# Light show quadcopter

**Who and why**
- Show operators fly hundreds of small aircraft as one picture in the night sky. They own the fleet, move it by van and repair it between shows.
- They need a small four-rotor aircraft with a bright colour lamp.

**What it must do**
- Fly a 21-minute show on one charge with the lamp on, at a mean draw of 95 W.
- Carry a 24 W colour lamp, seen from below and from the sides. Full power in air up to 25 °C; above that it may dim, but it stays lit up to 35 °C.
- Carry a 100 g smoke stick, and fly level at 8 m/s with it.
- Hold its place by centimetre-grade satellite positioning, with two data links and a remote stop.
- Survive a level landing at 1 m/s on hard ground, with the smoke stick on.

**Limits**
- 750 g ready to fly, without the smoke stick.
- Rotors turning on a 500 mm launch grid.
- Packs without tools into a case cell of 300 x 300 x 200 mm.
- Dry evenings outdoors.

**What it must fit**
- Chargers for 15.4 V four-cell packs, with a seven-way plug of 15.8 x 4.5 mm on a short angled grip.
- Smoke stick holder: two M2 screws 36 mm apart, fired at 15.4 V, 3 A.

**Field work**
- Battery changed by hand.
- Propeller blades, legs and the lamp's cover changed on the field with one cross-head screwdriver.

**Cost and making**
- 3,000 a year, at no more than 900 dollars each in fleet orders.
- The maker builds small aircraft and has its own plastics and light-metal shop. Its mould tools take one sliding core each, and it cannot cut or lay up carbon laminate.

---

## What the brief asks of the rotors

At 640 g the aircraft would fly on 95 W, but the metal frame and the battery bring it to about 730 g, so each rotor lifts 183 g in hover. With the smoke stick I size for 830 g, or 208 g a rotor. At 8 m/s the drag is about ½ × 1.2 × 8² × 0.02 m² = 0.8 N, a tilt of 6°, so speed costs little thrust. Gusts and quick moves need the reserve.

At 730 g the rotors take 73 W, and the lamp and electronics 35 W, so the show takes 108 W × 0.35 h = 37.8 Wh. A four-cell pack of 2,250 mAh would save 46 g, but it holds only 15.4 × 2.25 = 34.7 Wh. Even the lighter aircraft would need 101 × 0.35 = 35.4 Wh, with nothing left to land on. I take 2,800 mAh, or 15.4 × 2.8 = 43.1 Wh. With 10% kept for the landing, 38.8 Wh remain. That is only 3% more than the show takes, so every watt and gram counts.

## Big rotors in a small case

Fixed propellers in a 300 mm cell would have to stay under about 140 mm. Hover power goes with one over the diameter, so the 73 W that four 211 mm rotors need would become 73 × 211 / 140 = 110 W, and the pack would fall short. The blades therefore fold.

The motors stand 240 mm apart. With 211 mm propellers the aircraft sweeps 451 mm, with 29 mm between discs. Folded inward over the arms, the blades leave the 28 mm motors as the widest points: 268 mm.

Each motor drives its propeller directly. At 900 rpm/V it gives 0.0106 N m an ampere. Hover takes about 0.023 N m, 0.026 with the smoke stick, against 0.035 continuous. At 8,000 rpm I estimate 340 g of lift on 0.043 N m, against a peak of 0.055. That is 4 × 340 / 830 = 1.6 times the loaded weight. Two 683 ball bearings carry each shaft.

The blades turn on two 3.5 mm posts of the motor's bell. A blade weighs about 2 g and pulls some 70 N at full speed, straight into its post. The hub above only retains the blades and stops their fold.

## A flat frame without carbon

Carbon plate would save about 43 g, but the shop cannot cut it. Glass-filled nylon, at a twelfth of the stiffness, would need arms more than twice as thick and would end up no lighter. I take 7075-T6 aluminium: four arms of 8 x 3 mm under a 2 mm centre plate, all laser-cut. Each arm is symmetric about its mid-plane, so one part serves all four corners with two turned over. That serves the price.

Two dowels locate each arm. The outer one stands in a hole and places it; the inner one stands in a slot and only aims it, so scatter in their spacing does not bind. Along each side a bought 8 mm carbon tube ties the front arm to the rear one, in bonded clamps sawn from an extruded profile.

## Landing with a lamp underneath

The lamp must be seen from below, so it hangs under the belly, and the dome's bottom is 6.85 mm above the ground. The arms are the springs. From the plate's edge to the foot is about 76 mm, so an arm gives 3 × 71,000 × 18 / 76³ = 8.7 N/mm, and four give 35. A landing of 830 g at 1 m/s brings 0.415 J. The frame sinks √(2 × 415 / 35) = 4.9 mm, plus 0.2 for the weight, which leaves about 1.7 mm, less what the centre plate's own bending takes. That share, and how far the side tubes stiffen the frame, has to be worked out before release. If it uses up the 1.7 mm, the legs must grow, for which the case cell has 17 mm of height to spare.

Each foot then pushes with 44 N, and the arm sees 44 × 76 / 12 = 280 MPa. Common 6061-T6 yields at about that, while 7075-T6 yields near 500. The legs are ribbed channels in glass-filled nylon, with two screws each.

## Getting 17 W out of the lamp

Of the lamp's 24 W some 17 W stay as heat. The rotor discs come no nearer to the centre than 169.75 − 105.5 = 64 mm, so their wash misses a heat sink of 34.5 mm radius. In still air its 90 cm² would pass about 0.09 W/K, a rise of 190 K. A bigger sink has no room beside the charging socket, and weighs more.

A 30 x 30 x 6 mm fan stands in a window of the belly instead. It draws through slots in the rear wall, past the power board, and blows out through 40 radial fins. I estimate 0.40 W/K, so 17 / 0.40 = 42 K, and about 5 K more because the intake air is warmed. A thermistor dims the lamp from 80 °C, and a temperature switch puts it out at 95 °C. The sink is die-cast, which gives fins and bosses in one shot. The opal dome is blown, since its neck is narrower than its body.

## Sky above, battery behind

The satellite antenna needs open sky, so it stands on the nose in a plastic cover, whose top is 183 mm above the ground. Its holder clears the blade discs by about 9 mm. The 915 MHz film lies inside the canopy's nose, and two 2.4 GHz films stand on masts of the battery tray.

With the lamp below and the antenna in front, the battery slides in from the rear. It is 30.5 mm high, and sets the height of the canopy. A rib keys it, and a sprung tongue in the tray latches it; about 5.5 N on the tongue frees it. Canopy and lower shell are moulded in PC-ABS, which lets radio through. At 3,000 a year moulds pay, and each shell has its one sliding core at the rear, for the battery's window above and for switch, socket and air slots below.

## Wires and the stop

Three wires run under each arm and rise through a slot beside the motor. They plug into the power board in the lower shell. The flight board sits on silicone dampers above the centre plate, and one harness joins it to the power board. A stop command holds all motor controllers in reset and cuts the drive rail. A slide switch in the rear wall cuts that rail by hand.

The flight board also counts the charge drawn, from the current and voltage that the power board sends it. When 10% is left, about two minutes of flight, it lands the aircraft unasked. A worn or half-charged pack holds less than the count assumes, so the board also lands the aircraft when the pack stays below 4 × 3.5 = 14 V for a few seconds.

## Building and repairing

The order is plate, dowels and arms; clamps and tubes; motors; legs; flight board, tray and power board. With both shells off, the power board's edge sockets are open for plugging in. Then come the canopy with its antennas, the lower shell, the lamp, and last the propellers and the battery.

On the field, two cross-head screws free a propeller's blades, and two free a leg. The dome tilts off by hand. A bent arm is bench work, because its inner screws lie inside the body.

## Check against the brief

**Met:** 451 mm on the 500 mm grid; 268 x 268 x 183 mm folded, without tools, for the cell of 300 x 300 x 200 mm; the lamp in view from below and, but for the legs and the smoke stick, from the sides, since the dome hangs below the belly; the charger's plug of 15.8 x 4.5 mm, in a 16.6 x 4.8 mm opening; the smoke stick's 36 mm screw spacing and 3 A firing socket; battery change by hand; blades, legs and dome with one screwdriver. The moulds keep to one slide, and no carbon plate is cut.

**Mass:** not shown yet. The pieces add up to about 710 g before wires and 730 g with them, which leaves 20 g under the limit of 750 g. That is less than 3%, so the loaded boards, the wires and the mouldings have to be weighed first. With the smoke stick it comes to the 830 g that I sized for.

**Flight time:** not shown, as the draw is an estimate. The 21 minutes take 37.8 Wh of the 38.8 Wh above the landing reserve. The rest is half a minute, which wear of the cells will use up. From then on the aircraft lands itself before the show ends, so at best the 21 minutes hold for new cells only. This stays open: the pack must grow or the draw must fall, and the model has neither yet.

**Missed:** the 95 W. The mean draw is 108 W, or 14% more. To reach 95 W, some 90 g would have to come off the aircraft; where has still to be worked out, and the model has no such saving. Can the buyer accept the higher draw, if the show is flown in full?

**To be tested:** the 21 minutes, and whether 10%, or 14 V on a worn pack, is enough to land on; lifting the smoke stick and 8 m/s with it; positioning, both links and the stop; the 1 m/s landing, with less than 2 mm left under the dome; and the 24 W lamp in 25 °C air. I expect full white up to about 28 °C and some 21 W at 35 °C. That allows 80 − 47 − 28 = 5 K for the foil and the lamp board, whose rise is still to be calculated.

**Price:** not costed. Suppliers' quotes and the shop's own costs have to be set against the 900 dollars. The common arm, the direct drive, the bought motors and fan and the simple moulds serve it.

**Open:** with the smoke stick the draw rises to 124 W, and the flight drops to about 19 minutes. A full show with it would take a pack of at least 124 × 0.35 / 0.9 = 48 Wh. Does the buyer need the 21 minutes with the stick on? Flown on, the pack would drain and the aircraft would fall, which is why the flight board lands it unasked at 10%. If the tests ask for a larger reserve, every flight gets shorter, unless the pack grows with it.

**Trade-offs I accept:** motors, air slots and battery window are unsealed, so there is no rain rating; the brief asks for dry evenings only. The dome overhangs the charging opening, so the angled plug goes in by hand, aircraft by aircraft. The frame's first bending mode, estimated near 35 Hz, is passed at each spin-up.

design.py (build123d, millimetres) builds the pieces and their assembly, and ends with product, the parts list, where each made piece names the folder of its shop programs. Its other words: bodies: what moves as one, the first standing still; joins: how the copies of a body hold; joints: a tree, each at 0 in the pose drawn; after: joints that move first; holds_by: the pair that keeps a setting, or hand, or load; flexible: thin and springy; stops: copies that meet at the end of a range; cables: drawn only; order: each copy with the way it comes from, and how far; show: about six seconds of the product at work; comes_out: pulls right out; limbs: a latch, tab or flap that bends as part of its piece; yearly: how many are made in a year; spec: the ratings, loads, sizes and flows of such a product; drives: what moves each axis; tools: tool points with their payload; balances: it walks, flies, swims or balances. Part 1 of 3:

FILE: design.py
"""Light show quadcopter: flat plate frame, folding propellers, RTK antenna and a 24 W colour lamp."""
import functools
import math

from build123d import *


# ---- Frame. Heights of the body's pieces count from the deck, which is the arms' underside.
DECK = 70
MOTOR_R = 339.5 / 2
DIAGONALS = (225, 315, 45, 135)  # front left, front right, rear right, rear left
ARM_T, ARM_W = 3, 8
ARM_ROOT, ARM_ROOT_END, ARM_ROOT_W = 11, 47, 11
ARM_SCREWS, ARM_DOWELS = (19, 40), (14.5, 45)
DOWEL_D, DOWEL_TIGHT, DOWEL_SLIP = 2, 1.98, 2.03  # ISO 2338, pressed into the plate; the arm slips on
DOWEL_FLOAT = 0.3  # the arm's inner dowel stands in a slot, with this room each way along the arm
ARM_FLARE, ARM_HEEL, ARM_HEEL_W = 135, 146, 9
PAD_D, PAD_BORE = 28, 7
MOTOR_PCD = 16
WIRE_SLOT_AT, WIRE_SLOT_L, WIRE_SLOT_W = 155.5, 12, 5.6  # the motor's plug passes edgewise
LEG_AT, LEG_SCREW_Y, EAR_D = 117, 6.5, 6
PLATE_T = 2
PLATE_TOP = ARM_T + PLATE_T
PLATE = [(22, -41, 4), (38.5, -33, 4), (38.5, 33, 4), (27, 41, 4)]
PLATE_WINDOWS = [(0, 0, 18, 18), (0, -22.5, 16, 12), (0, 31, 12, 10)]  # x, y, width, length
M2_CLEAR, M25_CLEAR, TAPPER_CLEAR, TAPPER_PILOT, BOSS_D = 2.2, 2.7, 2.4, 1.8, 4.6

# ---- Side tubes
TUBE_D, TUBE_BORE, TUBE_L, TUBE_X, TUBE_Z = 8, 7, 210, 117.5, 5.6
CLAMP_Y, CLAMP_W, CLAMP_L, CLAMP_H, CLAMP_R, CLAMP_BORE, CLAMP_PITCH = 100, 16, 8, 11.2, 7, 8.1, 12
LOBE_MARGIN = 1.2

# ---- Legs: height, inner x, outer x, width
LEG_ROWS = [(0, -4.5, 4.5, 7.6), (-7.5, -4.2, 4.9, 7.4), (-62, 4.6, 10.2, 5.8), (-DECK, 6.4, 10.8, 5.5)]
LEG_STEP, LEG_BOSS_D, LEG_WALL, LEG_BLEND = 0.9, 5.4, 1.3, 1.8
LEG_POCKETS = [(-3.4, -16), (-17.2, -31), (-32.2, -46), (-47.2, -60.8), (-63, -68.6)]
LEG_NOTCH_W, LEG_NOTCH_H = 5.4, 1.9
CORNER_R, ROOT_R = 0.7, 0.5  # radii inside the mouldings: between walls, and at the roots of bosses and in channels

# ---- Motor, from its mounting face
BELL_D, BELL_BORE, BELL_Z0, BELL_Z1 = 28, 25.4, 5.3, 12
WEB_Z, WEB_T, VENT_R, VENT_W = 11.2, 0.5, 10.4, 1.6
BRIDGE_W, BRIDGE_TOP, PIVOT_SEAT, SPOKE_W, SPOKE_TOP = 7.4, 15, 18, 4, 13.3
STATOR_D, STATOR_Z0, STATOR_H, TOOTH_W, SLOTS, MAGNETS, AIR_GAP = 22, 5.6, 4, 1.6, 12, 14, 0.25
FOOT_H, FOOT_W, BEARING_TUBE_D, BEARING_TUBE_H = 3.4, 5, 9, 10.8
BEARING_D, BEARING_W, BEARING_Z = 7, 3, (2, 7.8)  # 683
SHAFT_D, SHAFT_END, SHAFT_TOP, CLIP_D, CLIP_GROOVE, CLIP_T = 3, 0.2, 24.8, 6, 2.3, 0.6
SHIM_D, SHIM_T = 4.3, 0.2  # bears on the lower inner ring, and keeps the clip off the outer one
CLIP_Z = BEARING_Z[0] - SHIM_T - CLIP_T

# ---- Propeller
PROP_D, PIVOT_R, FOLD = 211, 7.3, 106
EYE_D, EYE_H, EYE_BORE, WASHER_D, WASHER_T = 7.6, 3, 3.7, 7, 0.5
SPRING_T, SPRING_FREE = 0.15, 0.8
POST_D, POST_TAPPED = 3.5, 7  # the pivot posts of the bell
EYE_GAP = EYE_H + 2 * WASHER_T
HUB_W, HUB_L, HUB_T, HUB_POST, HUB_KEY, HUB_FLOAT = 11.6, 24, 3, 5, 1.5, 0.2
HUB_WELL_D, HUB_WELL_Z = 5.4, 1.4
POST_TOP = PIVOT_SEAT + EYE_GAP + HUB_WELL_Z
PIVOT_SCREW_L, PIVOT_HEAD_D, PIVOT_HEAD_H = 6, 5, 1  # M2 wafer head: it seats on the post and laps over the hub
EDGE_T = 0.7  # blunt blade edges
# radius, leading edge y and z, trailing edge y and z, thickness, camber; z from the eye's middle
BLADE_ROWS = [(9.6, 2.6, 0, -2.6, -0.1, 2.4, 0), (15, 3.2, 0.1, -3.4, -0.8, 2.1, 0.1), (22, 3.5, 0.3, -6.6, -2.2, 1.9, 0.3),
              (30, 3.6, 0.4, -10.3, -3.8, 1.8, 0.6), (39, 3.7, 0.5, -12.3, -4.8, 1.7, 0.8), (49, 3.8, 0.6, -12, -4.3, 1.6, 0.8),
              (60, 3.8, 0.6, -10.8, -3.4, 1.5, 0.7), (71, 3.7, 0.6, -9.4, -2.5, 1.4, 0.6), (82, 3.4, 0.6, -7.7, -1.6, 1.3, 0.5),
              (92, 2.9, 0.6, -5.9, -0.8, 1.2, 0.3), (100, 2.3, 0.5, -4.1, -0.2, 1.1, 0.2), (PROP_D / 2, 1.4, 0.4, -2.1, 0.1, 1.0, 0.1)]

# ---- Shells. A level is a height and the right half of its outline, front to rear: x, y, corner radius.
WALL, DRAFT, SEAM = 1.1, 1, -0.7
SHOULDER, RIDGE_TOP, BELLY = 47, 50, -22.5
CANOPY = [(SEAM, [(21.8, -65.5, 3), (41.5, -43, 3), (41.4, -24, 0), (41.6, -13, 0), (41.5, 46.5, 4)]),
          (3.4, [(21.7, -65.4, 3), (41.4, -42.9, 3), (41.3, -24, 0), (41.5, -13, 0), (41.4, 46.4, 4)]),
          (4.8, [(21, -64, 3), (40.3, -42.6, 4), (40.2, -24, 0), (40.4, -13, 0), (40.3, 45.3, 4)]),
          (8, [(19.5, -60.3, 4), (39.2, -42.6, 7), (39.3, -24, 0), (39.8, -13, 0), (39.6, 44.6, 4)]),
          (14, [(18.5, -58, 4), (37.4, -42.6, 9), (37.6, -24, 0), (38.7, -13, 0), (38.2, 42.9, 6)]),
          (SHOULDER, [(18, -51, 4), (31, -41.5, 9), (31.2, -22, 0), (34.4, -13, 0), (32.8, 36.4, 7)])]
SHOULDER_R, SPOUT_R, TUB_BLEND = 2, 0.8, 2
RIDGE = [(SHOULDER - 1, [(15, -50.4, 3), (26, -41, 6), (27, 33.5, 3)]), (RIDGE_TOP, [(9, -49.6, 3), (12.5, -44, 6), (11, 30.5, 3)])]
LIP_TOP, TUB_WALL = 1.6, 1.3
TUB = [(BELLY, [(12, -45, 3), (29.6, -32, 4), (29.6, 36.5, 4)]),
       (-18.5, [(14.3, -51, 3), (31.8, -35, 4), (31.8, 38.5, 4)]),
       (-6, [(19, -58.7, 3), (38.6, -39.5, 4), (38.6, 43.8, 4)]),
       (-4, [(21, -64, 3), (40, -42.3, 3), (40, 45, 4)]),
       (LIP_TOP, [(21.1, -64.15, 3), (40.1, -42.4, 3), (40.1, 45.15, 4)])]
SPOUT_FROM, SPOUT_END, SPOUT_W, SPOUT_TOP, SPOUT_BOTTOM, SPOUT_BAND = 50, 72, 11, 4.4, -3.2, 66
SHUT_OFF, ARM_WAY_W, ARM_WAY_TOP = 3, 8.6, 3.2  # the spouts' channels and notches lean by this angle; the arm's room under the spout's roof
SPOUT_SPLIT = SEAM - 0.3  # the lower shell's spouts stay clear of the canopy's
WIRE_WAY_W, WIRE_WAY_H = 5.4, 1.7
CANOPY_SCREWS = [(x, y) for x in (-36, 36) for y in (-14, 14)]
CANOPY_HOLE_TOP = 15
BLISTER_X, BLISTER_D = 11, 8
REST_AT, REST_W, REST_T, REST_Z = (27.5, 34), 8, 5, -24.5
PORT_Y, PORT_W, PORT_L = -40.3, 16.6, 4.8  # takes a keyed JST PH plug of seven ways, 15.8 x 4.5, on a short angled grip
REAR_WINDOW_X, REAR_WINDOW_W, REAR_WINDOW_Z = 7, 9, (-12.6, -5.8)  # power switch on the left, firing socket on the right
INTAKE_W, INTAKE_PITCH, INTAKE_FROM = 3, 4.4, 34  # slots in the rear wall that feed the lamp's fan
INTAKES = [(0, 6, (-20, -14.2)), *[(x, 2, (-15, -6.5)) for x in (-26.2, 26.2)]]  # middle x, slots, heights
MOUNT_X, MOUNT_Y, MOUNT_Z, MOUNT_D, INSERT_D, INSERT_L = 18, 41.5, -18, 6, 3, 4  # accessory mount, two M2 inserts
STANDOFFS = [(x, y) for x in (-17.5, 17.5) for y in (-33, 33)]
STANDOFF_AF, UPPER_STANDOFF, LOWER_STANDOFF, STUD, TAPPED = 5, 15, 6, 6, 4.5
M25_PITCH = 0.45
UNDERCUT = 1.5 * M25_PITCH
HEAD_WELL_D = 5.2

# ---- Antenna
ANTENNA_Y, ANTENNA_TOP = -58.5, 113
HOLDER_W, HOLDER_FRONT, HOLDER_BOTTOM, HOLDER_WALL = 35, -69, 7.5, 1.8
HOLDER_BACK = [(-61, HOLDER_BOTTOM), (-58.3, 14), (-50.4, RIDGE_TOP)]
CUP_D, CUP_BORE, CUP_FLOOR, CUP_TOP = 32, 29.4, RIDGE_TOP + 1.3, 58
CHIN = [(15.4, 41), (13.6, 32), (10.2, 24)]  # radius and height of the cup's tapering underside
LUG_W, LUG_BACK, LUG_H = 23, -37.6, 4.5
LUG_DRAIN, HOLDER_HOLE_DEPTH = 3, 6
HOLDER_SCREWS = [(-8, -41), (8, -41)]
HOLDER_RIM, HOLDER_POCKET_L, HOLDER_POCKET_H = 0.9, 7.5, 2.5
HOLDER_TAB_X, HOLDER_TAB_W, HOLDER_TAB_T, HOLDER_TAB_H = 11, 7, 1.6, 4
COAX_AT, COAX_HOLE = (0, -46.6), 3
COVER_D, COLLAR_D, COLLAR_H, COVER_WALL = 26.6, 29.1, 14, 1.2
COVER_LIFT = 0.6  # the cover seats on the feed's board: its rim, which bears the gate's vestige, stays off the cup's floor
CUP_LEAD = 0.3  # the cover's lead-in, in the cup's mouth
HELIX_D, HELIX_H, FEED_D, FEED_H = 21, 43, 26, 12.8
FILM = (7, 20, 0.3)  # 2.4 GHz
MAST_AT, MAST_TURN, MAST_W, MAST_T, MAST_H, MAST_DRAFT = (23.5, -44.2), 37, 8.5, 1.5, 22.5, 0.5  # the tray's two antenna masts
LINK_FILM_Z, LINK_FILM_W, LINK_FILM_END = 7.2, 5.5, -43.5  # 915 MHz, round the inside of the nose

# ---- Battery and tray
PACK_W, PACK_H, PACK_FRONT, PACK_PLAY, WINDOW_PLAY = 57, 30.5, -38, 0.3, 0.5
KEY_Z, KEY_H, KEY_T = 9.5, 3, 1.5  # a rib along the pack's right side, from its underside
GRIP_Z, GRIP_W, GRIP_WEB, GRIP_H, GRIP_REACH, GRIP_LIP = 14.5, 26, 3, 9, 8, 2
TRAY_TOP, TRAY_T, TRAY_FRONT, TRAY_BACK, RAIL_H = 14.5, 1.3, -47.5, 41, 7
GUIDE_PLAY, GUIDE_L, GUIDE_RAMP, GUIDE_H, STOP_W = 0.1, 10, 8, 3, 3
LATCH_POST, LATCH_POST_WAY = (0, 21), 6.4
TRAY_EARS = [(x, y) for x in (-33.5, 33.5) for y in (-22.5, 22.5)]
TRAY_SCREWS = [*TRAY_EARS, LATCH_POST]
TRAY_WINDOWS = [(20.2, -33.5, 10.6, 16), (20, 15.5, 12, 13)]  # over the antenna sockets, on both sides: x, y, width, length
TONGUE_W, TONGUE_ROOT, TONGUE_END, SPINE_L, BARB_H, BARB_PLAY = 10, 23, 47, 22, 1.4, 0.4
TONGUE_T, TONGUE_SLOT, TONGUE_PLAY, TAB_TOP, LATCH_TRAVEL = 2.1, 2, 0.5, 8, 5
HOOK_SPAN, HOOK_TOP, HOOK_T, HOOK_FROM, HOOK_L = 13.6, 11.5, 1.6, 41.6, 4.2
TONGUE_WAY = HOOK_SPAN + 2 * TONGUE_PLAY
PLUG_W, PLUG_L, PLUG_H, PLUG_FLANGE = 18, 7.6, 8, 2
PLUG_SCREWS = [(x, PACK_FRONT - 4) for x in (-11.8, 11.8)]
BLADE_PITCH, BLADE_SIZE, BLADE_LEAD, SLOT_LEAD = 2.7, (0.8, 5, 5), 0.3, 0.5
PACK_RIB_PITCH, PACK_RIB_L = (40, 40), 20

# ---- Boards
POWER_T, FLIGHT_T, LAMP_T = 1.6, 1.2, 1
POWER_Z = ARM_T - UPPER_STANDOFF - POWER_T
POWER = [(16.5, -49.5, 2), (31, -36, 2), (31, 38, 3)]
FLIGHT = [(26, -35.5, 3), (26, 38, 3)]
DAMPERS = [(x, y) for x in (-11, 11) for y in (-31.5, 34)]
DAMPER_D, DAMPER_NECK, DAMPER_BASE = 6, 4, 2.5
PIN_D, PIN_L, PIN_THREAD, PIN_HEAD = 3, 5, 3.8, 5  # the dampers' shoulder screws
FLIGHT_Z = PLATE_TOP + DAMPER_BASE
MOTOR_SOCKET, MOTOR_PITCH = (23.6, 23.2), 2  # one in each corner of the power board, open toward its side
BATTERY_SOCKET, BATTERY_PITCH, BATTERY_MATED = (12.9, -45), 5, 15  # XT30, upright, ahead of the centre plate
BALANCE_SOCKET, SIGNAL_SOCKET, LAMP_SOCKET = (-13, -44.5), (-1, -46.2), (0, 20)
HARNESS_SOCKET, GNSS_SOCKET, LINK_SOCKET, MESH_SOCKET, WIFI_SOCKET = (0, -32), (-21, -31), (21, -31), (18.5, 15), (-21, 16)
HARNESS = {"+5V": 1, "GND": 2, "AMPS": 3, "VOLTS": 4, "M1": 5, "M2": 6, "M3": 7, "M4": 8, "LAMP": 9, "ARM": 10, "WAKE": 11, "FIRE": 12}  # JST SH, way to way
LAMP_INLET, FAN_SOCKET = 12.4, (8.4, 11.7)  # from the lamp's axis
SWITCH_AT, SWITCH_PIN_HOLE, SWITCH_LEG_HOLE = (-REAR_WINDOW_X, 35.4), 0.9, 1.5

# ---- Power switch (bought)
SLIDE_SWITCH_L = 8.6  # body length along the travel
SLIDE_SWITCH_W = 4.4  # body width
SLIDE_SWITCH_H = 4.5  # body height, along the lever
SLIDE_SWITCH_TURN = 90  # 0: lever up from the board, 90: lever level with the board
SLIDE_SWITCH_MID = 2.2  # height of the body's middle above the board
SLIDE_SWITCH_LEVER = 4  # how far the lever stands out
SLIDE_SWITCH_LEVER_X = 2  # lever size along the travel
SLIDE_SWITCH_LEVER_Y = 1.5  # lever size across
SLIDE_SWITCH_TRAVEL = 2  # travel from one position to the next
SLIDE_SWITCH_WAYS = 2  # positions
SLIDE_SWITCH_PINS = [[-2, 0], [0, 0], [2, 0]]  # pins' places on the board, x and y
SLIDE_SWITCH_PEGS = [-4.1, 4.1]  # x of the frame's solder legs, if it has them
SLIDE_SWITCH_PIN = 0.6  # pin width

# ---- Lamp, from the belly
LAMP_Y = -2
SINK_D, SINK_H, FIN_H, SINK_PLATE, FINS, FIN_T, FIN_ROOT = 69, 8, 3.8, 1.5, 40, 1.7, 22
RIM_D, RIM_BORE = 66.6, 62.8
GROOVE_D, GROOVE_W, GROOVE_LIP = 63.9, 1.6, 0.8
SINK_SCREW_R, LAMP_SCREW_R, SINK_BOSS_D, SINK_BOSS_H, LAMP_WAY = 27.5, 22, 6.4, 6.5, 9.5
SINK_GAP, SINK_WELL_D, SINK_WELL_H = 0.8, 4.6, 2  # air between fins and belly; wells that sink the screw heads under the seat
SINK_COLLAR_H, SINK_DISH = 1, 0.8  # the collar round the leads' hole keeps water out of the dome, and is dished where they bend
LEAD_BEND, LEAD_SLACK, LEAD_NOTCH_W, LEAD_NOTCH_L = 3.6, 26, 7, 2.6  # the lamp's lead, and its notch behind the fan
LAMP_D, FOIL_T, FOIL_R, FOIL_HOLE = 50, 0.3, 20, 3.2
LAMP_SEAT = -FIN_H - SINK_PLATE
DOME_GAP, BUMP_H, BUMP_LEAD, BUMP_LEDGE, BUMP_R = 0.05, 0.75, 1.1, 1.3, 20
DOME_D, DOME_NECK_D, DOME_NECK_H, DOME_TOP_D, DOME_H, DOME_R, DOME_WALL = 80, 62.4, 2.9, 64.4, 34.5, 8.5, 1

# ---- Lamp fan (bought) and its seat on the heat sink
FAN_S, FAN_T, FAN_CORNER, FAN_PITCH, FAN_HOLE, FAN_WELL_D, FAN_WELL_H = 30, 6, 2.5, 24, 2.4, 4.5, 2
FAN_BORE, FAN_HUB, FAN_GAP, FAN_STRUTS, FAN_STRUT_W, FAN_STRUT_H = 28, 15, 0.4, 3, 3, 1.2
FAN_BLADES, FAN_BLADE_T, FAN_BLADE_TURN = 7, 1, 32
FAN_Y, FAN_SEAT, FAN_PLAY = -5, 0.2, 0.4  # ahead of the lamp's axis, clear of the lead's plug; above the fins; in the belly's window
FAN_BOSS_D, FAN_PEG_D, FAN_PEG_H = 5, 2.2, 2

UP = (Align.CENTER, Align.CENTER, Align.MIN)
DOWN = (Align.CENTER, Align.CENTER, Align.MAX)


def polar(r, angle):
    return r * math.cos(math.radians(angle)), r * math.sin(math.radians(angle))


def on_arm(x, y):
    """A point of the rear right corner, as seen along its arm."""
    return (x + y) / math.sqrt(2), (x - y) / math.sqrt(2)


def rounded(corners):
    """A face through corners (x, y, radius)."""
    with BuildSketch(mode=Mode.PRIVATE) as face:
        Polygon(*[c[:2] for c in corners], align=None)
        for x, y, r in corners:
            if r:
                fillet(face.vertices().sort_by_distance((x, y, 0))[0], r)
    return face.sketch


def outline(half, inset=0):
    """A symmetric outline from its right half, drawn in by inset."""
    ring = half + [(-x, y, r) for x, y, r in half[::-1]]
    corners = []
    for a, b, c in zip(ring[-1:] + ring, ring, ring[1:] + ring[:1]):
        m, n = (Vector(p[1] - q[1], q[0] - p[0]).normalized() for p, q in ((a, b), (b, c)))
        at = Vector(b[:2]) + (m + n) * (inset / (1 + m.dot(n)))
        corners.append((at.X, at.Y, b[2] and b[2] - inset))
    return rounded(corners)


def faceted(levels, inset=0, lift=0):
    """A solid with straight facets between levels."""
    faces = [Pos(0, 0, z + lift) * outline(half, inset).face() for z, half in levels]
    with BuildPart(mode=Mode.PRIVATE) as solid:
        loft(faces, ruled=True)
    return solid.part


def peg(d, z0, z1, draft=DRAFT):
    """A round boss or core pin: d across at z0, tapering toward z1."""
    tip = d / 2 - abs(z1 - z0) * math.tan(math.radians(draft))
    return Solid.make_cone(d / 2, tip, abs(z1 - z0), Plane((0, 0, z0), z_dir=(0, 0, z1 - z0)))


def block(x, y, z0, z1, draft=DRAFT):
    """A rib or pocket between x[0], x[1] and y[0], y[1] at z0, tapering toward z1."""
    e = abs(z1 - z0) * math.tan(math.radians(draft))
    ring = lambda z, e: Wire.make_polygon([(x[0] + e, y[0] + e, z), (x[1] - e, y[0] + e, z), (x[1] - e, y[1] - e, z), (x[0] + e, y[1] - e, z)])
    return Solid.make_loft([ring(z0, 0), ring(z1, e)], ruled=True)


def channel(x, width, floor, mouth):
    """The room of a spout's channel along x: that wide at its floor, with round corners, and opening toward its mouth."""
    room = block(x, span(width), floor, mouth, -SHUT_OFF)
    return room.fillet(ROOT_R, room.edges().filter_by(Axis.X).filter_by(lambda e: abs(e.center().Z - floor) < 1e-4))


def level_edges(part):
    """The creases of a faceted solid, level by level from below."""
    return part.edges().filter_by(lambda e: abs((e @ 0).Z - (e @ 1).Z) < 1e-4).group_by(Axis.Z)


def roots(part, z, places):
    """The edges round the bosses that stand at those places on the face at height z."""
    return [e for e in part.edges().filter_by(GeomType.CIRCLE) if e.radius > TAPPER_PILOT and any((e.arc_center - Vector(x, y, z)).length < 1e-3 for x, y in places)]


def span(width):
    return -width / 2, width / 2


def canopy_rear(z):
    """y of the canopy's rear wall at height z."""
    (z0, low), (z1, high) = CANOPY[-2:]
    return low[-1][1] + (high[-1][1] - low[-1][1]) * (z - z0) / (z1 - z0)


CLAMP_OUTLINE = [(-CLAMP_W / 2, 0, 0.4), (CLAMP_W / 2, 0, 0.4), (CLAMP_W / 2, CLAMP_H, CLAMP_R), (-CLAMP_W / 2, CLAMP_H, CLAMP_R)]
MOTOR_HOLES = [polar(MOTOR_PCD / 2, a) for a in DIAGONALS]
CLAMP_HOLES = [on_arm(TUBE_X + x, CLAMP_Y) for x in span(CLAMP_PITCH)]
ARM_HOLES = [polar(r, a) for a in DIAGONALS for r in ARM_SCREWS]
DOWEL_HOLES = [polar(r, a) for a in DIAGONALS for r in ARM_DOWELS]
MOUNTS = [(x, MOUNT_Y) for x in (-MOUNT_X, MOUNT_X)]
MASTS = [Pos(side * MAST_AT[0], MAST_AT[1], TRAY_TOP) * Rot(0, 0, side * MAST_TURN) for side in (-1, 1)]
SINK_SCREWS = [polar(SINK_SCREW_R, a) for a in DIAGONALS]
LAMP_SCREWS = [polar(LAMP_SCREW_R, 90 * k) for k in range(4)]
FAN_PEGS, FAN_SCREWS = ([(x, FAN_Y + y) for x in span(FAN_PITCH)] for y in span(FAN_PITCH))


# ---------------------------------------------------------------- frame
def make_arm():
    """Symmetric about its mid-plane: two of the four are turned over."""
    lobe_x, lobe_y = TUBE_X + CLAMP_W / 2 + LOBE_MARGIN, CLAMP_Y - CLAMP_L / 2 - LOBE_MARGIN
    edge, root = ARM_W / 2, ARM_ROOT_W / 2
    with BuildPart() as arm:
        with BuildSketch() as plan:
            add(rounded([(ARM_ROOT, -root, 2), (ARM_ROOT_END, -root, 4), (ARM_ROOT_END + 4, -edge, 4), (ARM_FLARE, -edge, 20),
                         (ARM_HEEL, -ARM_HEEL_W, 15), (MOTOR_R, -ARM_HEEL_W, 0), (*on_arm(lobe_x, MOTOR_R / math.sqrt(2) - 6), 0),
                         (*on_arm(lobe_x, lobe_y), 3.5), (lobe_y * math.sqrt(2) + edge, edge, 14),
                         (ARM_ROOT_END + 4, edge, 4), (ARM_ROOT_END, root, 4), (ARM_ROOT, root, 2)]))
            with Locations((MOTOR_R, 0)):
                Circle(PAD_D / 2)
            fillet([v for v in plan.vertices() if v.X < MOTOR_R and abs(math.hypot(v.X - MOTOR_R, v.Y) - PAD_D / 2) < 1e-4], 5)
            with Locations((LEG_AT, 0)):
                SlotCenterToCenter(2 * LEG_SCREW_Y, EAR_D, rotation=90)
            fillet([v for v in plan.vertices() if abs(v.X - LEG_AT) < EAR_D and abs(abs(v.Y) - edge) < 1e-4], 2)
            with Locations((WIRE_SLOT_AT, 0)):
                RectangleRounded(WIRE_SLOT_L, WIRE_SLOT_W, 1.5, mode=Mode.SUBTRACT)
        extrude(amount=ARM_T / 2, both=True)
        with Locations((MOTOR_R, 0)):
            Hole(PAD_BORE / 2)
            with Locations(*MOTOR_HOLES):
                Hole(M2_CLEAR / 2)
        with Locations(*CLAMP_HOLES):
            Hole(M2_CLEAR / 2)
        with Locations((LEG_AT, -LEG_SCREW_Y), (LEG_AT, LEG_SCREW_Y)):
            Hole(TAPPER_CLEAR / 2)
        with Locations(*[(r, 0) for r in ARM_SCREWS]):
            Hole(M25_CLEAR / 2)
        with Locations((ARM_DOWELS[1], 0)):
            Hole(DOWEL_SLIP / 2)
        with BuildSketch(), Locations((ARM_DOWELS[0], 0)):  # the hole places the arm, the slot only aims it
            SlotCenterToCenter(2 * DOWEL_FLOAT, DOWEL_SLIP)
        extrude(amount=ARM_T / 2, both=True, mode=Mode.SUBTRACT)
    return arm.part


def make_centre_plate():
    with BuildPart() as plate:
        with BuildSketch():
            add(outline(PLATE))
            for x, y, width, length in PLATE_WINDOWS:
                with Locations((x, y)):
                    RectangleRounded(width, length, 3, mode=Mode.SUBTRACT)
        extrude(amount=PLATE_T)
        with Locations(*ARM_HOLES, *STANDOFFS):
            Hole(M25_CLEAR / 2)
        with Locations(*CANOPY_SCREWS, *TRAY_SCREWS):
            Hole(TAPPER_CLEAR / 2)
        with Locations(*DAMPERS):
            Hole(M2_CLEAR / 2)
        with Locations(*DOWEL_HOLES):
            Hole(DOWEL_TIGHT / 2)
    return plate.part


def make_tube_clamp():
    with BuildPart() as clamp:
        with BuildSketch(Plane.XZ):
            add(rounded(CLAMP_OUTLINE))
            with Locations((0, TUBE_Z)):
                Circle(CLAMP_BORE / 2, mode=Mode.SUBTRACT)
        extrude(amount=CLAMP_L / 2, both=True)
        chamfer([face.inner_wires()[0].edge() for face in clamp.faces().filter_by(Axis.Y)], 0.3)
        with GridLocations(CLAMP_PITCH, 0, 2, 1):
            Hole(1)  # M2
    return clamp.part


def make_side_tube():
    with BuildPart() as tube:
        with BuildSketch(Plane.XZ):
            Circle(TUBE_D / 2)
            Circle(TUBE_BORE / 2, mode=Mode.SUBTRACT)
        extrude(amount=TUBE_L / 2, both=True)
    return tube.part


def leg_row(z):
    """Inner x, outer x and width of the leg at height z."""
    a, b = next((a, b) for a, b in zip(LEG_ROWS, LEG_ROWS[1:]) if z >= b[0])
    return [p + (q - p) * (z - a[0]) / (b[0] - a[0]) for p, q in zip(a[1:], b[1:])]


def leg_section(z, inner, outer, width):
    """Widest at the mould's parting, half way between the inner and the outer face."""
    middle = sum(leg_row(z)[:2]) / 2 if z < LEG_ROWS[1][0] else 0
    lean, y = 0.12, width / 2
    return Face(Wire.make_polygon([(inner, lean - y, z), (middle, -y, z), (outer, lean - y, z), (outer, y - lean, z), (middle, y, z), (inner, y - lean, z)]))


def leg_pockets():
    def section(z, lean):
        inner, outer, width = leg_row(z)
        y = width / 2 - LEG_WALL
        return Wire.make_polygon([(inner - 1, -y - 0.1, z + lean), (outer - LEG_WALL, 0.1 - y, z), (outer - LEG_WALL, y - 0.1, z), (inner - 1, y + 0.1, z + lean)])
    pockets = [Solid.make_loft([section(top, 0.12), section(bottom, -0.12)], ruled=True) for top, bottom in LEG_POCKETS]
    return [pocket.fillet(CORNER_R, pocket.edges() - pocket.faces().sort_by(Axis.X)[0].edges()) for pocket in pockets]


def leg_top_cuts():
    """The notch for the motor wires and the two screw holes."""
    return [block((-8, 8), span(LEG_NOTCH_W), 0, -LEG_NOTCH_H), *[Pos(0, y) * peg(TAPPER_PILOT + 0.05, 0, LEG_ROWS[1][0], 0.5) for y in (-LEG_SCREW_Y, LEG_SCREW_Y)]]


def leg_outside():
    z, inner, outer, width = LEG_ROWS[2]
    with BuildPart(mode=Mode.PRIVATE) as leg:
        loft([leg_section(*row) for row in LEG_ROWS[:3]], ruled=True)
        loft([leg_section(z, inner + LEG_STEP, outer, width), leg_section(*LEG_ROWS[3])], ruled=True)
        with BuildSketch():
            SlotCenterToCenter(2 * LEG_SCREW_Y, LEG_BOSS_D, rotation=90)
        extrude(amount=LEG_ROWS[1][0])
        with BuildSketch(Plane.YZ):  # blends from the flanks into the bosses
            top, flank = LEG_ROWS[1][0], LEG_ROWS[1][3] / 2 - 0.2
            with Locations((0, top)):
                Rectangle(2 * (flank + LEG_BLEND), LEG_BLEND, align=(Align.CENTER, Align.MAX))
            with Locations((0, top - LEG_BLEND)), GridLocations(2 * (flank + LEG_BLEND), 0, 2, 1):
                Circle(LEG_BLEND, mode=Mode.SUBTRACT)
        extrude(amount=LEG_BOSS_D / 2, both=True)
    return leg.part


def make_leg():
    with BuildPart() as leg:
        add(leg_outside())
        add(leg_pockets(), mode=Mode.SUBTRACT)
        add(leg_top_cuts(), mode=Mode.SUBTRACT)
    return leg.part


# ---------------------------------------------------------------- motor (bought)
def make_motor_base():
    with BuildPart() as base:
        with BuildSketch():
            for angle in (45, 135):
                SlotCenterToCenter(MOTOR_PCD, FOOT_W, rotation=angle)
            Circle(BEARING_TUBE_D / 2 + 2)
        extrude(amount=FOOT_H)
        Cylinder(BEARING_TUBE_D / 2, BEARING_TUBE_H, align=UP)
        Hole(BEARING_D / 2 - 0.6)
        Cylinder(BEARING_D / 2, BEARING_Z[0] + BEARING_W, align=UP, mode=Mode.SUBTRACT)
        with Locations((0, 0, BEARING_Z[1])):
            Cylinder(BEARING_D / 2, BEARING_W, align=UP, mode=Mode.SUBTRACT)
        with Locations(*MOTOR_HOLES):
            Hole(1)  # M2
    return base.part


def make_motor_core():
    with BuildPart() as core:
        with BuildSketch(Plane.XY.offset(STATOR_Z0)):
            Circle(STATOR_D / 2)
            Circle(STATOR_D / 2 - 0.8, mode=Mode.SUBTRACT)
            with PolarLocations(STATOR_D / 2, SLOTS, 180 / SLOTS):
                Rectangle(3, 1.2, mode=Mode.SUBTRACT)
            with PolarLocations(STATOR_D / 2 - 3.2, SLOTS):
                Rectangle(5.4, TOOTH_W)
            Circle(BEARING_TUBE_D / 2 + 1.3)
            Circle(BEARING_TUBE_D / 2, mode=Mode.SUBTRACT)
        extrude(amount=STATOR_H)
    return core.part


def make_motor_coils():
    middle, first, last = STATOR_Z0 + STATOR_H / 2, BEARING_TUBE_D / 2 + 1.4, STATOR_D / 2 - 1.2
    with BuildPart() as coil:
        for x, width, height in ((first, 2.8, STATOR_H + 1.8), (last, 4.4, STATOR_H + 2.6)):
            with BuildSketch(Plane.YZ.offset(x)), Locations((0, middle)):
                RectangleRounded(width, height, 1.2)
        loft()
        with Locations((first, 0, middle)):
            Box(STATOR_D, TOOTH_W, STATOR_H, mode=Mode.SUBTRACT)
    with BuildPart() as coils:
        with PolarLocations(0, SLOTS):
            add(coil.part)
        with BuildSketch(Plane.XY.offset(STATOR_Z0 - 1.4)):  # the links from coil to coil
            Circle(first + 1.4)
            Circle(first + 0.4, mode=Mode.SUBTRACT)
        extrude(amount=0.9)
    return coils.part


def make_motor_bell():
    with BuildPart() as bell:
        with BuildSketch(Plane.XY.offset(BELL_Z0)):
            Circle(BELL_D / 2)
            Circle(BELL_BORE / 2, mode=Mode.SUBTRACT)
        extrude(amount=BELL_Z1 - BELL_Z0)
        chamfer(bell.edges().group_by(Axis.Z)[-1].sort_by(SortBy.LENGTH)[-1], 0.3)
        with BuildSketch(Plane.XY.offset(WEB_Z)):
            Circle(BELL_BORE / 2)
            with BuildSketch(mode=Mode.PRIVATE) as vents:
                Circle(VENT_R + VENT_W / 2)
                Circle(VENT_R - VENT_W / 2, mode=Mode.SUBTRACT)
                Rectangle(BELL_D, BRIDGE_W + 1, mode=Mode.SUBTRACT)
                Rectangle(SPOKE_W + 3, BELL_D, mode=Mode.SUBTRACT)
            add(vents.sketch, mode=Mode.SUBTRACT)
        extrude(amount=WEB_T)
        tip, knee = BELL_BORE / 2 + 0.3, STATOR_D / 2 - 2
        with BuildSketch(Plane.YZ):
            Polygon((-tip, WEB_Z), (tip, WEB_Z), (tip, BELL_Z1), (knee, SPOKE_TOP), (-knee, SPOKE_TOP), (-tip, BELL_Z1), align=None)
        extrude(amount=SPOKE_W / 2, both=True)
        with BuildSketch(Plane.XY.offset(WEB_Z)):
            SlotCenterToCenter(2 * PIVOT_R, BRIDGE_W)
        extrude(amount=BRIDGE_TOP - WEB_Z)
        with Locations((0, 0, BRIDGE_TOP)), GridLocations(2 * PIVOT_R, 0, 2, 1):
            Cylinder(BRIDGE_W / 2, PIVOT_SEAT - BRIDGE_TOP, align=UP)
        with Locations((0, 0, BEARING_TUBE_H)):
            Cylinder(2.15, WEB_Z - BEARING_TUBE_H, align=UP)  # bears on the upper inner ring
        with Locations((0, 0, PIVOT_SEAT)), GridLocations(2 * PIVOT_R, 0, 2, 1):  # washers, blades and hub drop over these posts
            Cylinder(POST_D / 2, POST_TOP - PIVOT_SEAT, align=UP)
        chamfer(bell.edges().group_by(Axis.Z)[-1], 0.3)
        Hole(SHAFT_D / 2)
        with Locations((0, 0, POST_TOP)), GridLocations(2 * PIVOT_R, 0, 2, 1):
            Hole(1, POST_TAPPED)  # M2
    return bell.part


def make_motor_magnets():
    with BuildPart() as magnets:
        with BuildSketch(Plane.XY.offset(STATOR_Z0 - 0.3)):
            Circle(BELL_BORE / 2 - 0.2)
            Circle(STATOR_D / 2 + AIR_GAP, mode=Mode.SUBTRACT)
            with PolarLocations(BELL_BORE / 2 - 1, MAGNETS):
                Rectangle(3, 1, mode=Mode.SUBTRACT)
        extrude(amount=STATOR_H + 0.6)
        with BuildSketch(Plane.XY.offset(STATOR_Z0 - 0.3)):  # their bed of glue
            Circle(BELL_BORE / 2)
            Circle(BELL_BORE / 2 - 0.25, mode=Mode.SUBTRACT)
        extrude(amount=STATOR_H + 0.6)
    return magnets.part


def make_motor_shaft():
    with BuildPart() as shaft:
        with Locations((0, 0, SHAFT_END)):
            Cylinder(SHAFT_D / 2, SHAFT_TOP - SHAFT_END, align=UP)
        chamfer(shaft.edges().filter_by(GeomType.CIRCLE), 0.3)
        add(ring(SHAFT_D + 1, CLIP_GROOVE, CLIP_T).moved(Pos(0, 0, CLIP_Z)), mode=Mode.SUBTRACT)
    return shaft.part


def ring(d, bore, height):
    with BuildPart(mode=Mode.PRIVATE) as part:
        Cylinder(d / 2, height, align=UP)
        Hole(bore / 2)
    return part.part


def make_motor_clip():  # DIN 6799 2.3
    with BuildPart() as clip:
        add(ring(CLIP_D, CLIP_GROOVE, CLIP_T))
        Box(4, 1.9, 2, align=(Align.MIN, Align.CENTER, Align.CENTER), mode=Mode.SUBTRACT)
    return clip.part


def make_motor_shim():
    return ring(SHIM_D, SHAFT_D, SHIM_T)


def make_bearing_outer():
    with BuildPart() as outer:
        add(ring(BEARING_D, 5.8, BEARING_W))
        with Locations((0, 0, 0.3)):
            add(ring(6, 4.4, BEARING_W - 0.6))  # balls between their shields
    return outer.part


def make_bearing_inner():
    return ring(4.3, SHAFT_D, BEARING_W)


# ---------------------------------------------------------------- propeller
def blade_line(row, hand, side):
    """Points across the blade, leading edge first: side 1 is the back, -1 the face, 0 the camber line."""
    r, y0, z0, y1, z1, thick, camber = row
    shape = ((0, 0), (0.08, 0.62), (0.3, 1), (0.55, 0.86), (0.8, 0.5), (1, 0))
    return [Vector(r - PIVOT_R, hand * (y0 + (y1 - y0) * s), z0 + (z1 - z0) * s + 4 * camber * s * (1 - s) + side * (EDGE_T + (thick - EDGE_T) * full) / 2) for s, full in shape]


def blade_spline(points):
    return Edge.make_spline(points, parameters=[0, 0.17, 0.4, 0.62, 0.83, 1])


def blade(hand):
    sections = []
    for row in BLADE_ROWS:
        back, face = blade_line(row, hand, 1), blade_line(row, hand, -1)
        sections.append(Face(Wire([blade_spline(back), Edge.make_line(back[-1], face[-1]), blade_spline(face), Edge.make_line(face[0], back[0])])))
    with BuildPart() as part:
        loft(sections)
        add([peg(EYE_D, 0, z) for z in span(EYE_H)])
        Hole(EYE_BORE / 2)
    return part.part


def make_blade_ccw():
    return blade(1)


def make_blade_cw():
    return blade(-1)


def make_hub():
    """Its origin is the plate's underside. The bell's two pivot posts pass through it and take the screws' clamping force; the spring washers hold it up against the heads. Its own post straddles the bell's bridge."""
    foot = BRIDGE_TOP + HUB_FLOAT - PIVOT_SEAT - EYE_GAP
    with BuildPart() as hub:
        for z in (0, HUB_T):
            x, y = HUB_L / 2 - z * 0.02, HUB_W / 2 - z * 0.02
            with BuildSketch(Plane.XY.offset(z)):
                add(rounded([(x, 1.5 - y, 3.8), (x, y - 1.5, 3.8), (0, y + 0.2, 14), (-x, y - 1.5, 3.8), (-x, 1.5 - y, 3.8), (0, -y - 0.2, 14)]))
        loft(ruled=True)
        fillet(hub.edges().group_by(Axis.Z)[-1], 0.7)
        add(block(span(HUB_POST), span(HUB_W - 0.4), 0, foot - HUB_KEY))
        add(block(span(HUB_POST + 2), span(BRIDGE_W + 0.3), foot - HUB_KEY, foot), mode=Mode.SUBTRACT)
        add(peg(SHAFT_D + 0.4, foot, HUB_T, 0.5), mode=Mode.SUBTRACT)
        with GridLocations(2 * PIVOT_R, 0, 2, 1):
            Hole(EYE_BORE / 2)
            add(peg(HUB_WELL_D, HUB_T, HUB_WELL_Z), mode=Mode.SUBTRACT)
    return hub.part


def make_spring_washer():
    """Drawn free: the hub squeezes it to a plain washer's height, which takes 9 N"""
    half, rise = WASHER_D / 2 + 0.1, SPRING_FREE - SPRING_T
    with BuildPart() as washer:
        with BuildSketch(Plane.YZ):
            with BuildLine():
                low = ThreePointArc((-half, 0), (0, rise), (half, 0))
                high = ThreePointArc((-half, SPRING_T), (0, SPRING_FREE), (half, SPRING_T))
                Line(low @ 0, high @ 0)
                Line(low @ 1, high @ 1)
            make_face()
        extrude(amount=half, both=True)
        Cylinder(WASHER_D / 2, 2 * SPRING_FREE + 1, mode=Mode.INTERSECT)
        Hole(EYE_BORE / 2)
    return washer.part


# ---------------------------------------------------------------- shells
@functools.cache
def canopy_outside():
    with BuildPart(mode=Mode.PRIVATE) as skin:
        add(faceted(CANOPY))
        fillet(skin.edges().group_by(Axis.Z)[-1], SHOULDER_R)
        add(faceted(RIDGE))
        spout = block((SPOUT_FROM, SPOUT_END), span(SPOUT_W), SEAM, SPOUT_TOP)
        with PolarLocations(0, 4, 45):
            add(spout.fillet(SPOUT_R, spout.edges().group_by(Axis.Z)[-1].filter_by(Axis.X)))
            add(block((SPOUT_BAND - 0.5, SPOUT_BAND + 0.5), span(SPOUT_W - 3), SPOUT_TOP + 0.1, SPOUT_TOP - 0.2), mode=Mode.SUBTRACT)
    return skin.part


@functools.cache
def canopy_room():
    """The hollow under the canopy, less its bosses and ribs."""
    with BuildPart(mode=Mode.PRIVATE) as room:
        add(faceted(CANOPY, WALL, -WALL))
        fillet(room.edges().group_by(Axis.Z)[-1], SHOULDER_R - WALL)
        fillet(level_edges(room)[1], CORNER_R)
        add(faceted(RIDGE, WALL, -WALL))
        with PolarLocations(0, 4, 45):
            add(channel((SPOUT_FROM - 3, SPOUT_END + 0.5), ARM_WAY_W, ARM_WAY_TOP, SEAM - WALL))
        with Locations(*CANOPY_SCREWS):
            add(peg(BOSS_D - 0.3, PLATE_TOP, SHOULDER, -0.5), mode=Mode.SUBTRACT)
            add(peg(TAPPER_PILOT + 0.05, PLATE_TOP, CANOPY_HOLE_TOP, 0.5))
        for x, y in CANOPY_SCREWS:
            add(block(sorted((x + math.copysign(1.5, x), x + math.copysign(5, x))), (y - 0.5, y + 0.5), PLATE_TOP + 0.5, CANOPY_HOLE_TOP + 3, -0.5), mode=Mode.SUBTRACT)
        with Locations(*HOLDER_SCREWS):
            add(peg(BOSS_D, RIDGE_TOP, RIDGE_TOP - HOLDER_HOLE_DEPTH - WALL), mode=Mode.SUBTRACT)  # blind, so that no water follows the screws
        fillet(roots(room, RIDGE_TOP - WALL, HOLDER_SCREWS), ROOT_R)
        with GridLocations(*PACK_RIB_PITCH, 2, 2):  # they hold the battery down
            add(block(span(1), span(PACK_RIB_L), RIDGE_TOP, TRAY_TOP + PACK_H + PACK_PLAY), mode=Mode.SUBTRACT)
    return room.part


def holder_tabs(play=0):
    """They drop into the canopy's nose and take a knock on the antenna"""
    back = HOLDER_BACK[0][0]
    return [Pos(x, 0) * block(span(HOLDER_TAB_W + 2 * play), (back - HOLDER_TAB_T - play, back + play), HOLDER_BOTTOM + play, HOLDER_BOTTOM - HOLDER_TAB_H - play)
            for x in (-HOLDER_TAB_X, HOLDER_TAB_X)]


def canopy_holes():
    return [*[Pos(x, y) * peg(TAPPER_PILOT + 0.05, RIDGE_TOP, RIDGE_TOP - HOLDER_HOLE_DEPTH, 0.5) for x, y in HOLDER_SCREWS],
            Pos(COAX_AT) * peg(COAX_HOLE, RIDGE_TOP, RIDGE_TOP - WALL), *holder_tabs(0.2)]


def battery_window():
    with BuildPart(mode=Mode.PRIVATE) as window:
        with BuildSketch(Plane.XZ.offset(-32)):
            with Locations((0, TRAY_TOP + PACK_H / 2)):
                RectangleRounded(PACK_W + 2 * WINDOW_PLAY, PACK_H + 2 * WINDOW_PLAY, 2)
            with Locations((PACK_W / 2, TRAY_TOP + KEY_Z)):  # the pack's key passes on this side only
                Rectangle(2 * (KEY_T + WINDOW_PLAY), KEY_H + 2 * WINDOW_PLAY)
            for width, top in ((TONGUE_W + 2 * TONGUE_PLAY, TRAY_TOP), (TONGUE_WAY, HOOK_TOP + TONGUE_PLAY)):  # the way for the latch's tongue and its hooks
                with Locations((0, top)):
                    Rectangle(width, top + 2, align=(Align.CENTER, Align.MAX))
        extrude(amount=-60)
    return window.part


def make_canopy():
    with BuildPart() as canopy:
        add(canopy_outside())
        add(canopy_room(), mode=Mode.SUBTRACT)
        add(canopy_holes(), mode=Mode.SUBTRACT)
        add(battery_window(), mode=Mode.SUBTRACT)
    return canopy.part

def blister(x, inset):
    """A rounded swelling down the lower shell's nose; its foot runs out into the wall."""
    (z0, low), (z1, high) = TUB[1:3]
    foot, knee, top = (z0 + 0.3, low[0][1] + 1.7, BLISTER_D - 3), (z0 + 3, low[0][1] + 0.1, BLISTER_D), (z1 + 1.5, high[0][1] + 2, BLISTER_D + 1.5)
    with BuildPart(mode=Mode.PRIVATE) as swelling:
        for z, y, d in (foot, knee, top):
            with BuildSketch(Plane.XY.offset(z + inset)), Locations((x, y)):
                Circle(d / 2 - inset)
        loft(ruled=True)
    return swelling.part


def rests(inset):
    """Four corner blocks that seat the aircraft in its case."""
    x, y = REST_AT
    return [Pos(sx * x, sy * y) * Rot(0, 0, 45 * sx * sy) * block(span(REST_T - 2 * inset), span(REST_W - 2 * inset), REST_Z + inset, REST_Z + 14 + inset, -2) for sx in (-1, 1) for sy in (-1, 1)]


@functools.cache
def shell_outside():
    with BuildPart(mode=Mode.PRIVATE) as skin:
        add(faceted(TUB))
        fillet(skin.edges().group_by(Axis.Z)[0], TUB_BLEND)
        add([blister(x, 0) for x in (-BLISTER_X, BLISTER_X)])
        add(rests(0))
        add(block(span(PORT_W + 3), (PORT_Y - PORT_L / 2 - 1.5, PORT_Y + PORT_L / 2 + 1.5), BELLY + 0.5, BELLY - 0.8, 15))
        with PolarLocations(0, 4, 45):
            add(block((SPOUT_FROM, SPOUT_END), span(SPOUT_W - 0.6), SPOUT_SPLIT, SPOUT_BOTTOM))
            add(block((SPOUT_BAND - 1.5, SPOUT_BAND + 1.5), span(SPOUT_W - 1), SPOUT_BOTTOM + 0.5, SPOUT_BOTTOM - 0.7, 15))
        with Locations(*[(x, y + LAMP_Y) for x, y in SINK_SCREWS]):  # the heat sink touches these four pads only
            add(peg(SINK_BOSS_D - 1, BELLY - SINK_GAP, BELLY + 0.2, -15))
        with Locations(*MOUNTS):
            add(peg(MOUNT_D, MOUNT_Z, TUB[3][0], -0.7))
        with Locations(*STANDOFFS):
            add(peg(HEAD_WELL_D, BELLY - 0.1, POWER_Z - LOWER_STANDOFF - 1.2), mode=Mode.SUBTRACT)
    return skin.part


@functools.cache
def shell_room():
    """The hollow in the lower shell, less its bosses."""
    with BuildPart(mode=Mode.PRIVATE) as room:
        add(faceted(TUB, TUB_WALL, TUB_WALL))
        floor, _, _, ledge, _ = level_edges(room)
        fillet(floor + ledge, CORNER_R)
        add([blister(x, TUB_WALL + 0.2) for x in (-BLISTER_X, BLISTER_X)])
        add(rests(TUB_WALL))
        with PolarLocations(0, 4, 45):
            add(channel((SPOUT_FROM - 3, SPOUT_END + 0.5), WIRE_WAY_W, -WIRE_WAY_H, SEAM))
            add(block((SPOUT_FROM - 3, SPOUT_END + 2), span(SPOUT_W + 0.4), SPOUT_SPLIT, LIP_TOP + TUB_WALL, -SHUT_OFF))
        with Locations(*STANDOFFS):
            add(peg(HEAD_WELL_D + 2.4, BELLY, POWER_Z - LOWER_STANDOFF), mode=Mode.SUBTRACT)
        with Locations(*[(x, y + LAMP_Y) for x, y in SINK_SCREWS]):
            add(peg(BOSS_D + 0.4, BELLY, BELLY + SINK_BOSS_H), mode=Mode.SUBTRACT)
        fillet(roots(room, BELLY + TUB_WALL, [(x, y + LAMP_Y) for x, y in SINK_SCREWS]), ROOT_R)
        with Locations(*MOUNTS):  # their bosses are cored from inside
            add(peg(MOUNT_D - 2 * TUB_WALL + 0.2, MOUNT_Z + INSERT_L + 1 + TUB_WALL, LIP_TOP, -0.7))
    return room.part


def fan_window():
    """The lamp's fan stands through the belly, which parts its intake from the fins"""
    side = FAN_S + 2 * FAN_PLAY
    with BuildPart(mode=Mode.PRIVATE) as window:
        with BuildSketch(Plane.XY.offset(BELLY + TUB_WALL)) as plan, Locations((0, LAMP_Y + FAN_Y)):
            RectangleRounded(side, side, FAN_CORNER + FAN_PLAY)
            with Locations((0, side / 2)):
                RectangleRounded(LEAD_NOTCH_W, 2 * LEAD_NOTCH_L, 1)
        extrude(plan.sketch, -TUB_WALL, taper=-SHUT_OFF)
    return window.part


def shell_holes():
    return [*[Pos(x, y) * peg(M25_CLEAR, BELLY, POWER_Z - LOWER_STANDOFF, 0.5) for x, y in STANDOFFS],
            *[Pos(x, y + LAMP_Y) * peg(TAPPER_PILOT + 0.1, BELLY - SINK_GAP, BELLY + SINK_BOSS_H, 0.5) for x, y in SINK_SCREWS],
            *[Pos(x, y) * peg(INSERT_D, MOUNT_Z, MOUNT_Z + INSERT_L + 1, 0.3) for x, y in MOUNTS],
            block(span(PORT_W), (PORT_Y - PORT_L / 2, PORT_Y + PORT_L / 2), BELLY - 0.8, BELLY + TUB_WALL), fan_window()]


def rear_windows():
    """For the power switch and the firing socket"""
    return [Rot(-90, 0, 0) * block((x - REAR_WINDOW_W / 2, x + REAR_WINDOW_W / 2), [-z for z in REAR_WINDOW_Z[::-1]], POWER[-1][1], 80, -1) for x in (-REAR_WINDOW_X, REAR_WINDOW_X)]


def intakes():
    """The fan's air comes in under the rear windows and beside the accessory mount"""
    return [Pos(x + (k - (slots - 1) / 2) * INTAKE_PITCH, 0) * Rot(-90, 0, 0) * block(span(INTAKE_W), (-top, -bottom), INTAKE_FROM, INTAKE_FROM + 24, -0.6)
            for x, slots, (bottom, top) in INTAKES for k in range(slots)]


def shell_tab():
    """It closes the way for the tongue in the canopy's rear wall, and stops the tongue's hooks"""
    rear = TUB[-1][1][-1][1]
    return block(span(TONGUE_WAY - 0.4), (rear - TUB_WALL, rear + 0.3), LIP_TOP, TAB_TOP, 0.6)


def make_lower_shell():
    with BuildPart() as shell:
        add(shell_outside())
        add(shell_room(), mode=Mode.SUBTRACT)
        add(shell_holes(), mode=Mode.SUBTRACT)
        add(rear_windows(), mode=Mode.SUBTRACT)
        add(intakes(), mode=Mode.SUBTRACT)
        add(shell_tab())
    return shell.part


def make_battery_tray():
    """The latch's tongue is rooted on a post that is screwed to the centre plate: 5.5 N at its pad free the pack."""
    floor, rail, barb = TRAY_TOP - TRAY_T, PACK_W / 2 + PACK_PLAY, canopy_rear(TRAY_TOP) + BARB_PLAY
    guide, front = PACK_W / 2 + GUIDE_PLAY, PACK_FRONT - TRAY_T
    with BuildPart() as tray:
        with BuildSketch(Plane.XY.offset(floor)):
            add(outline([(MAST_AT[0] - 3, TRAY_FRONT, 0), (rail + TRAY_T, front - 1.3, 1), (rail + TRAY_T, TRAY_BACK, 2)]))
            with Locations(*[Pos(mast.position.X, mast.position.Y) * Rot(mast.orientation) for mast in MASTS]):
                Rectangle(MAST_W, MAST_T)
            with Locations(*TRAY_EARS):
                Circle(BOSS_D / 2)
            for x, y in TRAY_EARS[2:]:
                add(outline([(rail, y - 6, 0), (x, y - BOSS_D / 2, 0), (x, y + BOSS_D / 2, 0), (rail, y + 6, 0)]))
            with Locations((0, TONGUE_ROOT)):
                Rectangle(TONGUE_W, TONGUE_END - TONGUE_ROOT, align=(Align.CENTER, Align.MIN))
            with Locations((0, TONGUE_END)), GridLocations(TONGUE_W + TONGUE_SLOT, 0, 2, 1):
                SlotOverall(2 * (TONGUE_END - TONGUE_ROOT), TONGUE_SLOT, rotation=90, mode=Mode.SUBTRACT)
            for x, y, width, length in TRAY_WINDOWS:
                with Locations((-x, y), (x, y)):
                    RectangleRounded(width, length, 4, mode=Mode.SUBTRACT)
        extrude(amount=TRAY_T)
        for side in (-1, 1):
            add(block(sorted((side * rail, side * (rail + TRAY_T))), (front, TRAY_BACK - 3), TRAY_TOP, TRAY_TOP + RAIL_H))
            add(block(sorted((side * (rail - STOP_W), side * (rail + 0.5))), (front, PACK_FRONT), TRAY_TOP, TRAY_TOP + RAIL_H))
        with BuildSketch(Plane.XY.offset(TRAY_TOP)):  # the rails close in and centre the pack before it meets the contacts
            Polygon((guide, PACK_FRONT - 0.5), (rail + 0.5, PACK_FRONT - 0.5), (rail + 0.5, PACK_FRONT + GUIDE_L + GUIDE_RAMP), (rail + 0.1, PACK_FRONT + GUIDE_L + GUIDE_RAMP), (guide, PACK_FRONT + GUIDE_L), align=None)
            mirror(about=Plane.YZ)
        extrude(amount=GUIDE_H, dir=(0, 0, 1))
        with Locations(*MASTS):
            add(block(span(MAST_W), span(MAST_T), 0, MAST_H, MAST_DRAFT))
        with BuildSketch(Plane.YZ):  # the tongue is thicker than the floor, and runs on as a spine ahead of its post
            Polygon((TONGUE_ROOT - SPINE_L - 6, floor), (TONGUE_ROOT - SPINE_L, TRAY_TOP - TONGUE_T), (TONGUE_END, TRAY_TOP - TONGUE_T), (TONGUE_END, floor), align=None)
        extrude(amount=TONGUE_W / 2, both=True)
        with BuildSketch(Plane.YZ):  # the barb stands square behind the pack; its ramp is also the thumb's pad, which the pack's grip overhangs
            Polygon((barb, TRAY_TOP), (TONGUE_END, TRAY_TOP), (barb + 0.8, TRAY_TOP + BARB_H), (barb, TRAY_TOP + BARB_H), align=None)
        extrude(amount=TONGUE_W / 2, both=True)
        with BuildSketch(Plane.XZ.offset(-HOOK_FROM)):  # the canopy's wall stops these hooks upward, the lower shell's tab downward
            edge, sole = TONGUE_W / 2, HOOK_TOP - HOOK_T
            Polygon((edge - HOOK_T, floor), (edge - HOOK_T, sole), (HOOK_SPAN / 2, sole), (HOOK_SPAN / 2, HOOK_TOP), (edge, HOOK_TOP), (edge, floor), align=None)
            mirror(about=Plane.YZ)
        extrude(amount=HOOK_L, dir=(0, 1, 0))
        with Locations(*TRAY_SCREWS):
            add(peg(BOSS_D, floor, PLATE_TOP, 0.5))
            add(peg(TAPPER_PILOT + 0.05, PLATE_TOP, floor, 0.5), mode=Mode.SUBTRACT)
        with Locations(*PLUG_SCREWS):
            add(peg(BOSS_D, floor, TRAY_TOP - 5))
            add(peg(TAPPER_PILOT + 0.05, TRAY_TOP, TRAY_TOP - 5, 0.5), mode=Mode.SUBTRACT)
        level = tray.edges().filter_by_position(Axis.Z, TRAY_TOP - 1e-4, TRAY_TOP + 1e-4)
        fillet(level.filter_by(lambda e: guide - 1e-3 < abs(e.center().X) < rail + 1e-3 and e.center().Y > PACK_FRONT), CORNER_R)  # the rails' roots, under the pack's round edges
        fillet([level.sort_by_distance((mast * Pos(0, MAST_T / 2)).position)[0] for mast in MASTS], ROOT_R)
        fillet(roots(tray, floor, PLUG_SCREWS) + roots(tray, TRAY_TOP - TONGUE_T, [LATCH_POST]), ROOT_R)
    return tray.part


def make_battery():
    """136 cm3, of which the cells take 111 at 390 Wh/L."""
    back = canopy_rear(TRAY_TOP + GRIP_Z)
    with BuildPart() as pack:
        with BuildSketch(Plane.XZ.offset(-PACK_FRONT)), Locations((0, PACK_H / 2)):
            RectangleRounded(PACK_W, PACK_H, 2)
        extrude(amount=-90)
        chamfer(pack.edges().group_by(Axis.Y)[0], 0.8)
        with Locations((PACK_W / 2, PACK_FRONT + 1, KEY_Z)):  # any other way round, this key meets the canopy's wall at once
            Box(2 * KEY_T, 90, KEY_H, align=(Align.CENTER, Align.MIN, Align.CENTER))
        split(bisect_by=Plane((0, canopy_rear(TRAY_TOP), 0), z_dir=(0, 1, canopy_rear(0) - canopy_rear(1))), keep=Keep.BOTTOM)
        with BuildSketch(Plane.YZ):  # finger and thumb pull behind the grip's two lips
            with Locations((back - 1, GRIP_Z)):
                Rectangle(GRIP_REACH + 2, GRIP_WEB, align=(Align.MIN, Align.CENTER))
            with Locations((back + GRIP_REACH + GRIP_LIP / 2, GRIP_Z)):
                RectangleRounded(GRIP_LIP, GRIP_H, 0.8)
        extrude(amount=GRIP_W / 2, both=True)
        with Locations((0, PACK_FRONT, PLUG_H / 2 + 0.5)), GridLocations(BLADE_PITCH, 0, 6, 1):
            Box(BLADE_SIZE[0], 2 * BLADE_SIZE[1] + 1, BLADE_SIZE[2] + 0.6, mode=Mode.SUBTRACT)
        mouths = pack.edges().filter_by(Axis.Z).filter_by(lambda e: abs(e.center().Y - PACK_FRONT) < 1e-4 and abs(e.center().X) < PLUG_W / 2)
        chamfer(mouths, SLOT_LEAD)
    return pack.part


def make_battery_plug():
    with BuildPart() as plug:
        Box(PLUG_W, PLUG_L, PLUG_H, align=UP)
        with BuildSketch():
            SlotCenterToCenter(2 * PLUG_SCREWS[1][0], BOSS_D + 0.4)
        extrude(amount=PLUG_FLANGE)
        with GridLocations(2 * PLUG_SCREWS[1][0], 0, 2, 1):
            Hole(TAPPER_CLEAR / 2)
        with Locations((0, PLUG_L / 2 + BLADE_SIZE[1] / 2, PLUG_H / 2 + 0.5)), GridLocations(BLADE_PITCH, 0, 6, 1):
            Box(*BLADE_SIZE)
        chamfer(plug.edges().group_by(Axis.Y)[-1].filter_by(Axis.Z), BLADE_LEAD)
    return plug.part


# ---------------------------------------------------------------- antenna
def chin(inset):
    """The cup's underside, which tapers away into the holder's front."""
    with BuildPart(mode=Mode.PRIVATE) as cone:
        with BuildSketch(Plane.XZ):
            with BuildLine():
                side = Spline((CUP_D / 2 - inset, RIDGE_TOP), *[(r - inset, z) for r, z in CHIN])
                Polyline(side @ 1, (0, CHIN[-1][1]), (0, RIDGE_TOP), side @ 0)
            make_face()
        revolve(axis=Axis.Z)
    return cone.part.rotate(Axis.Z, 90).moved(Pos(0, ANTENNA_Y))
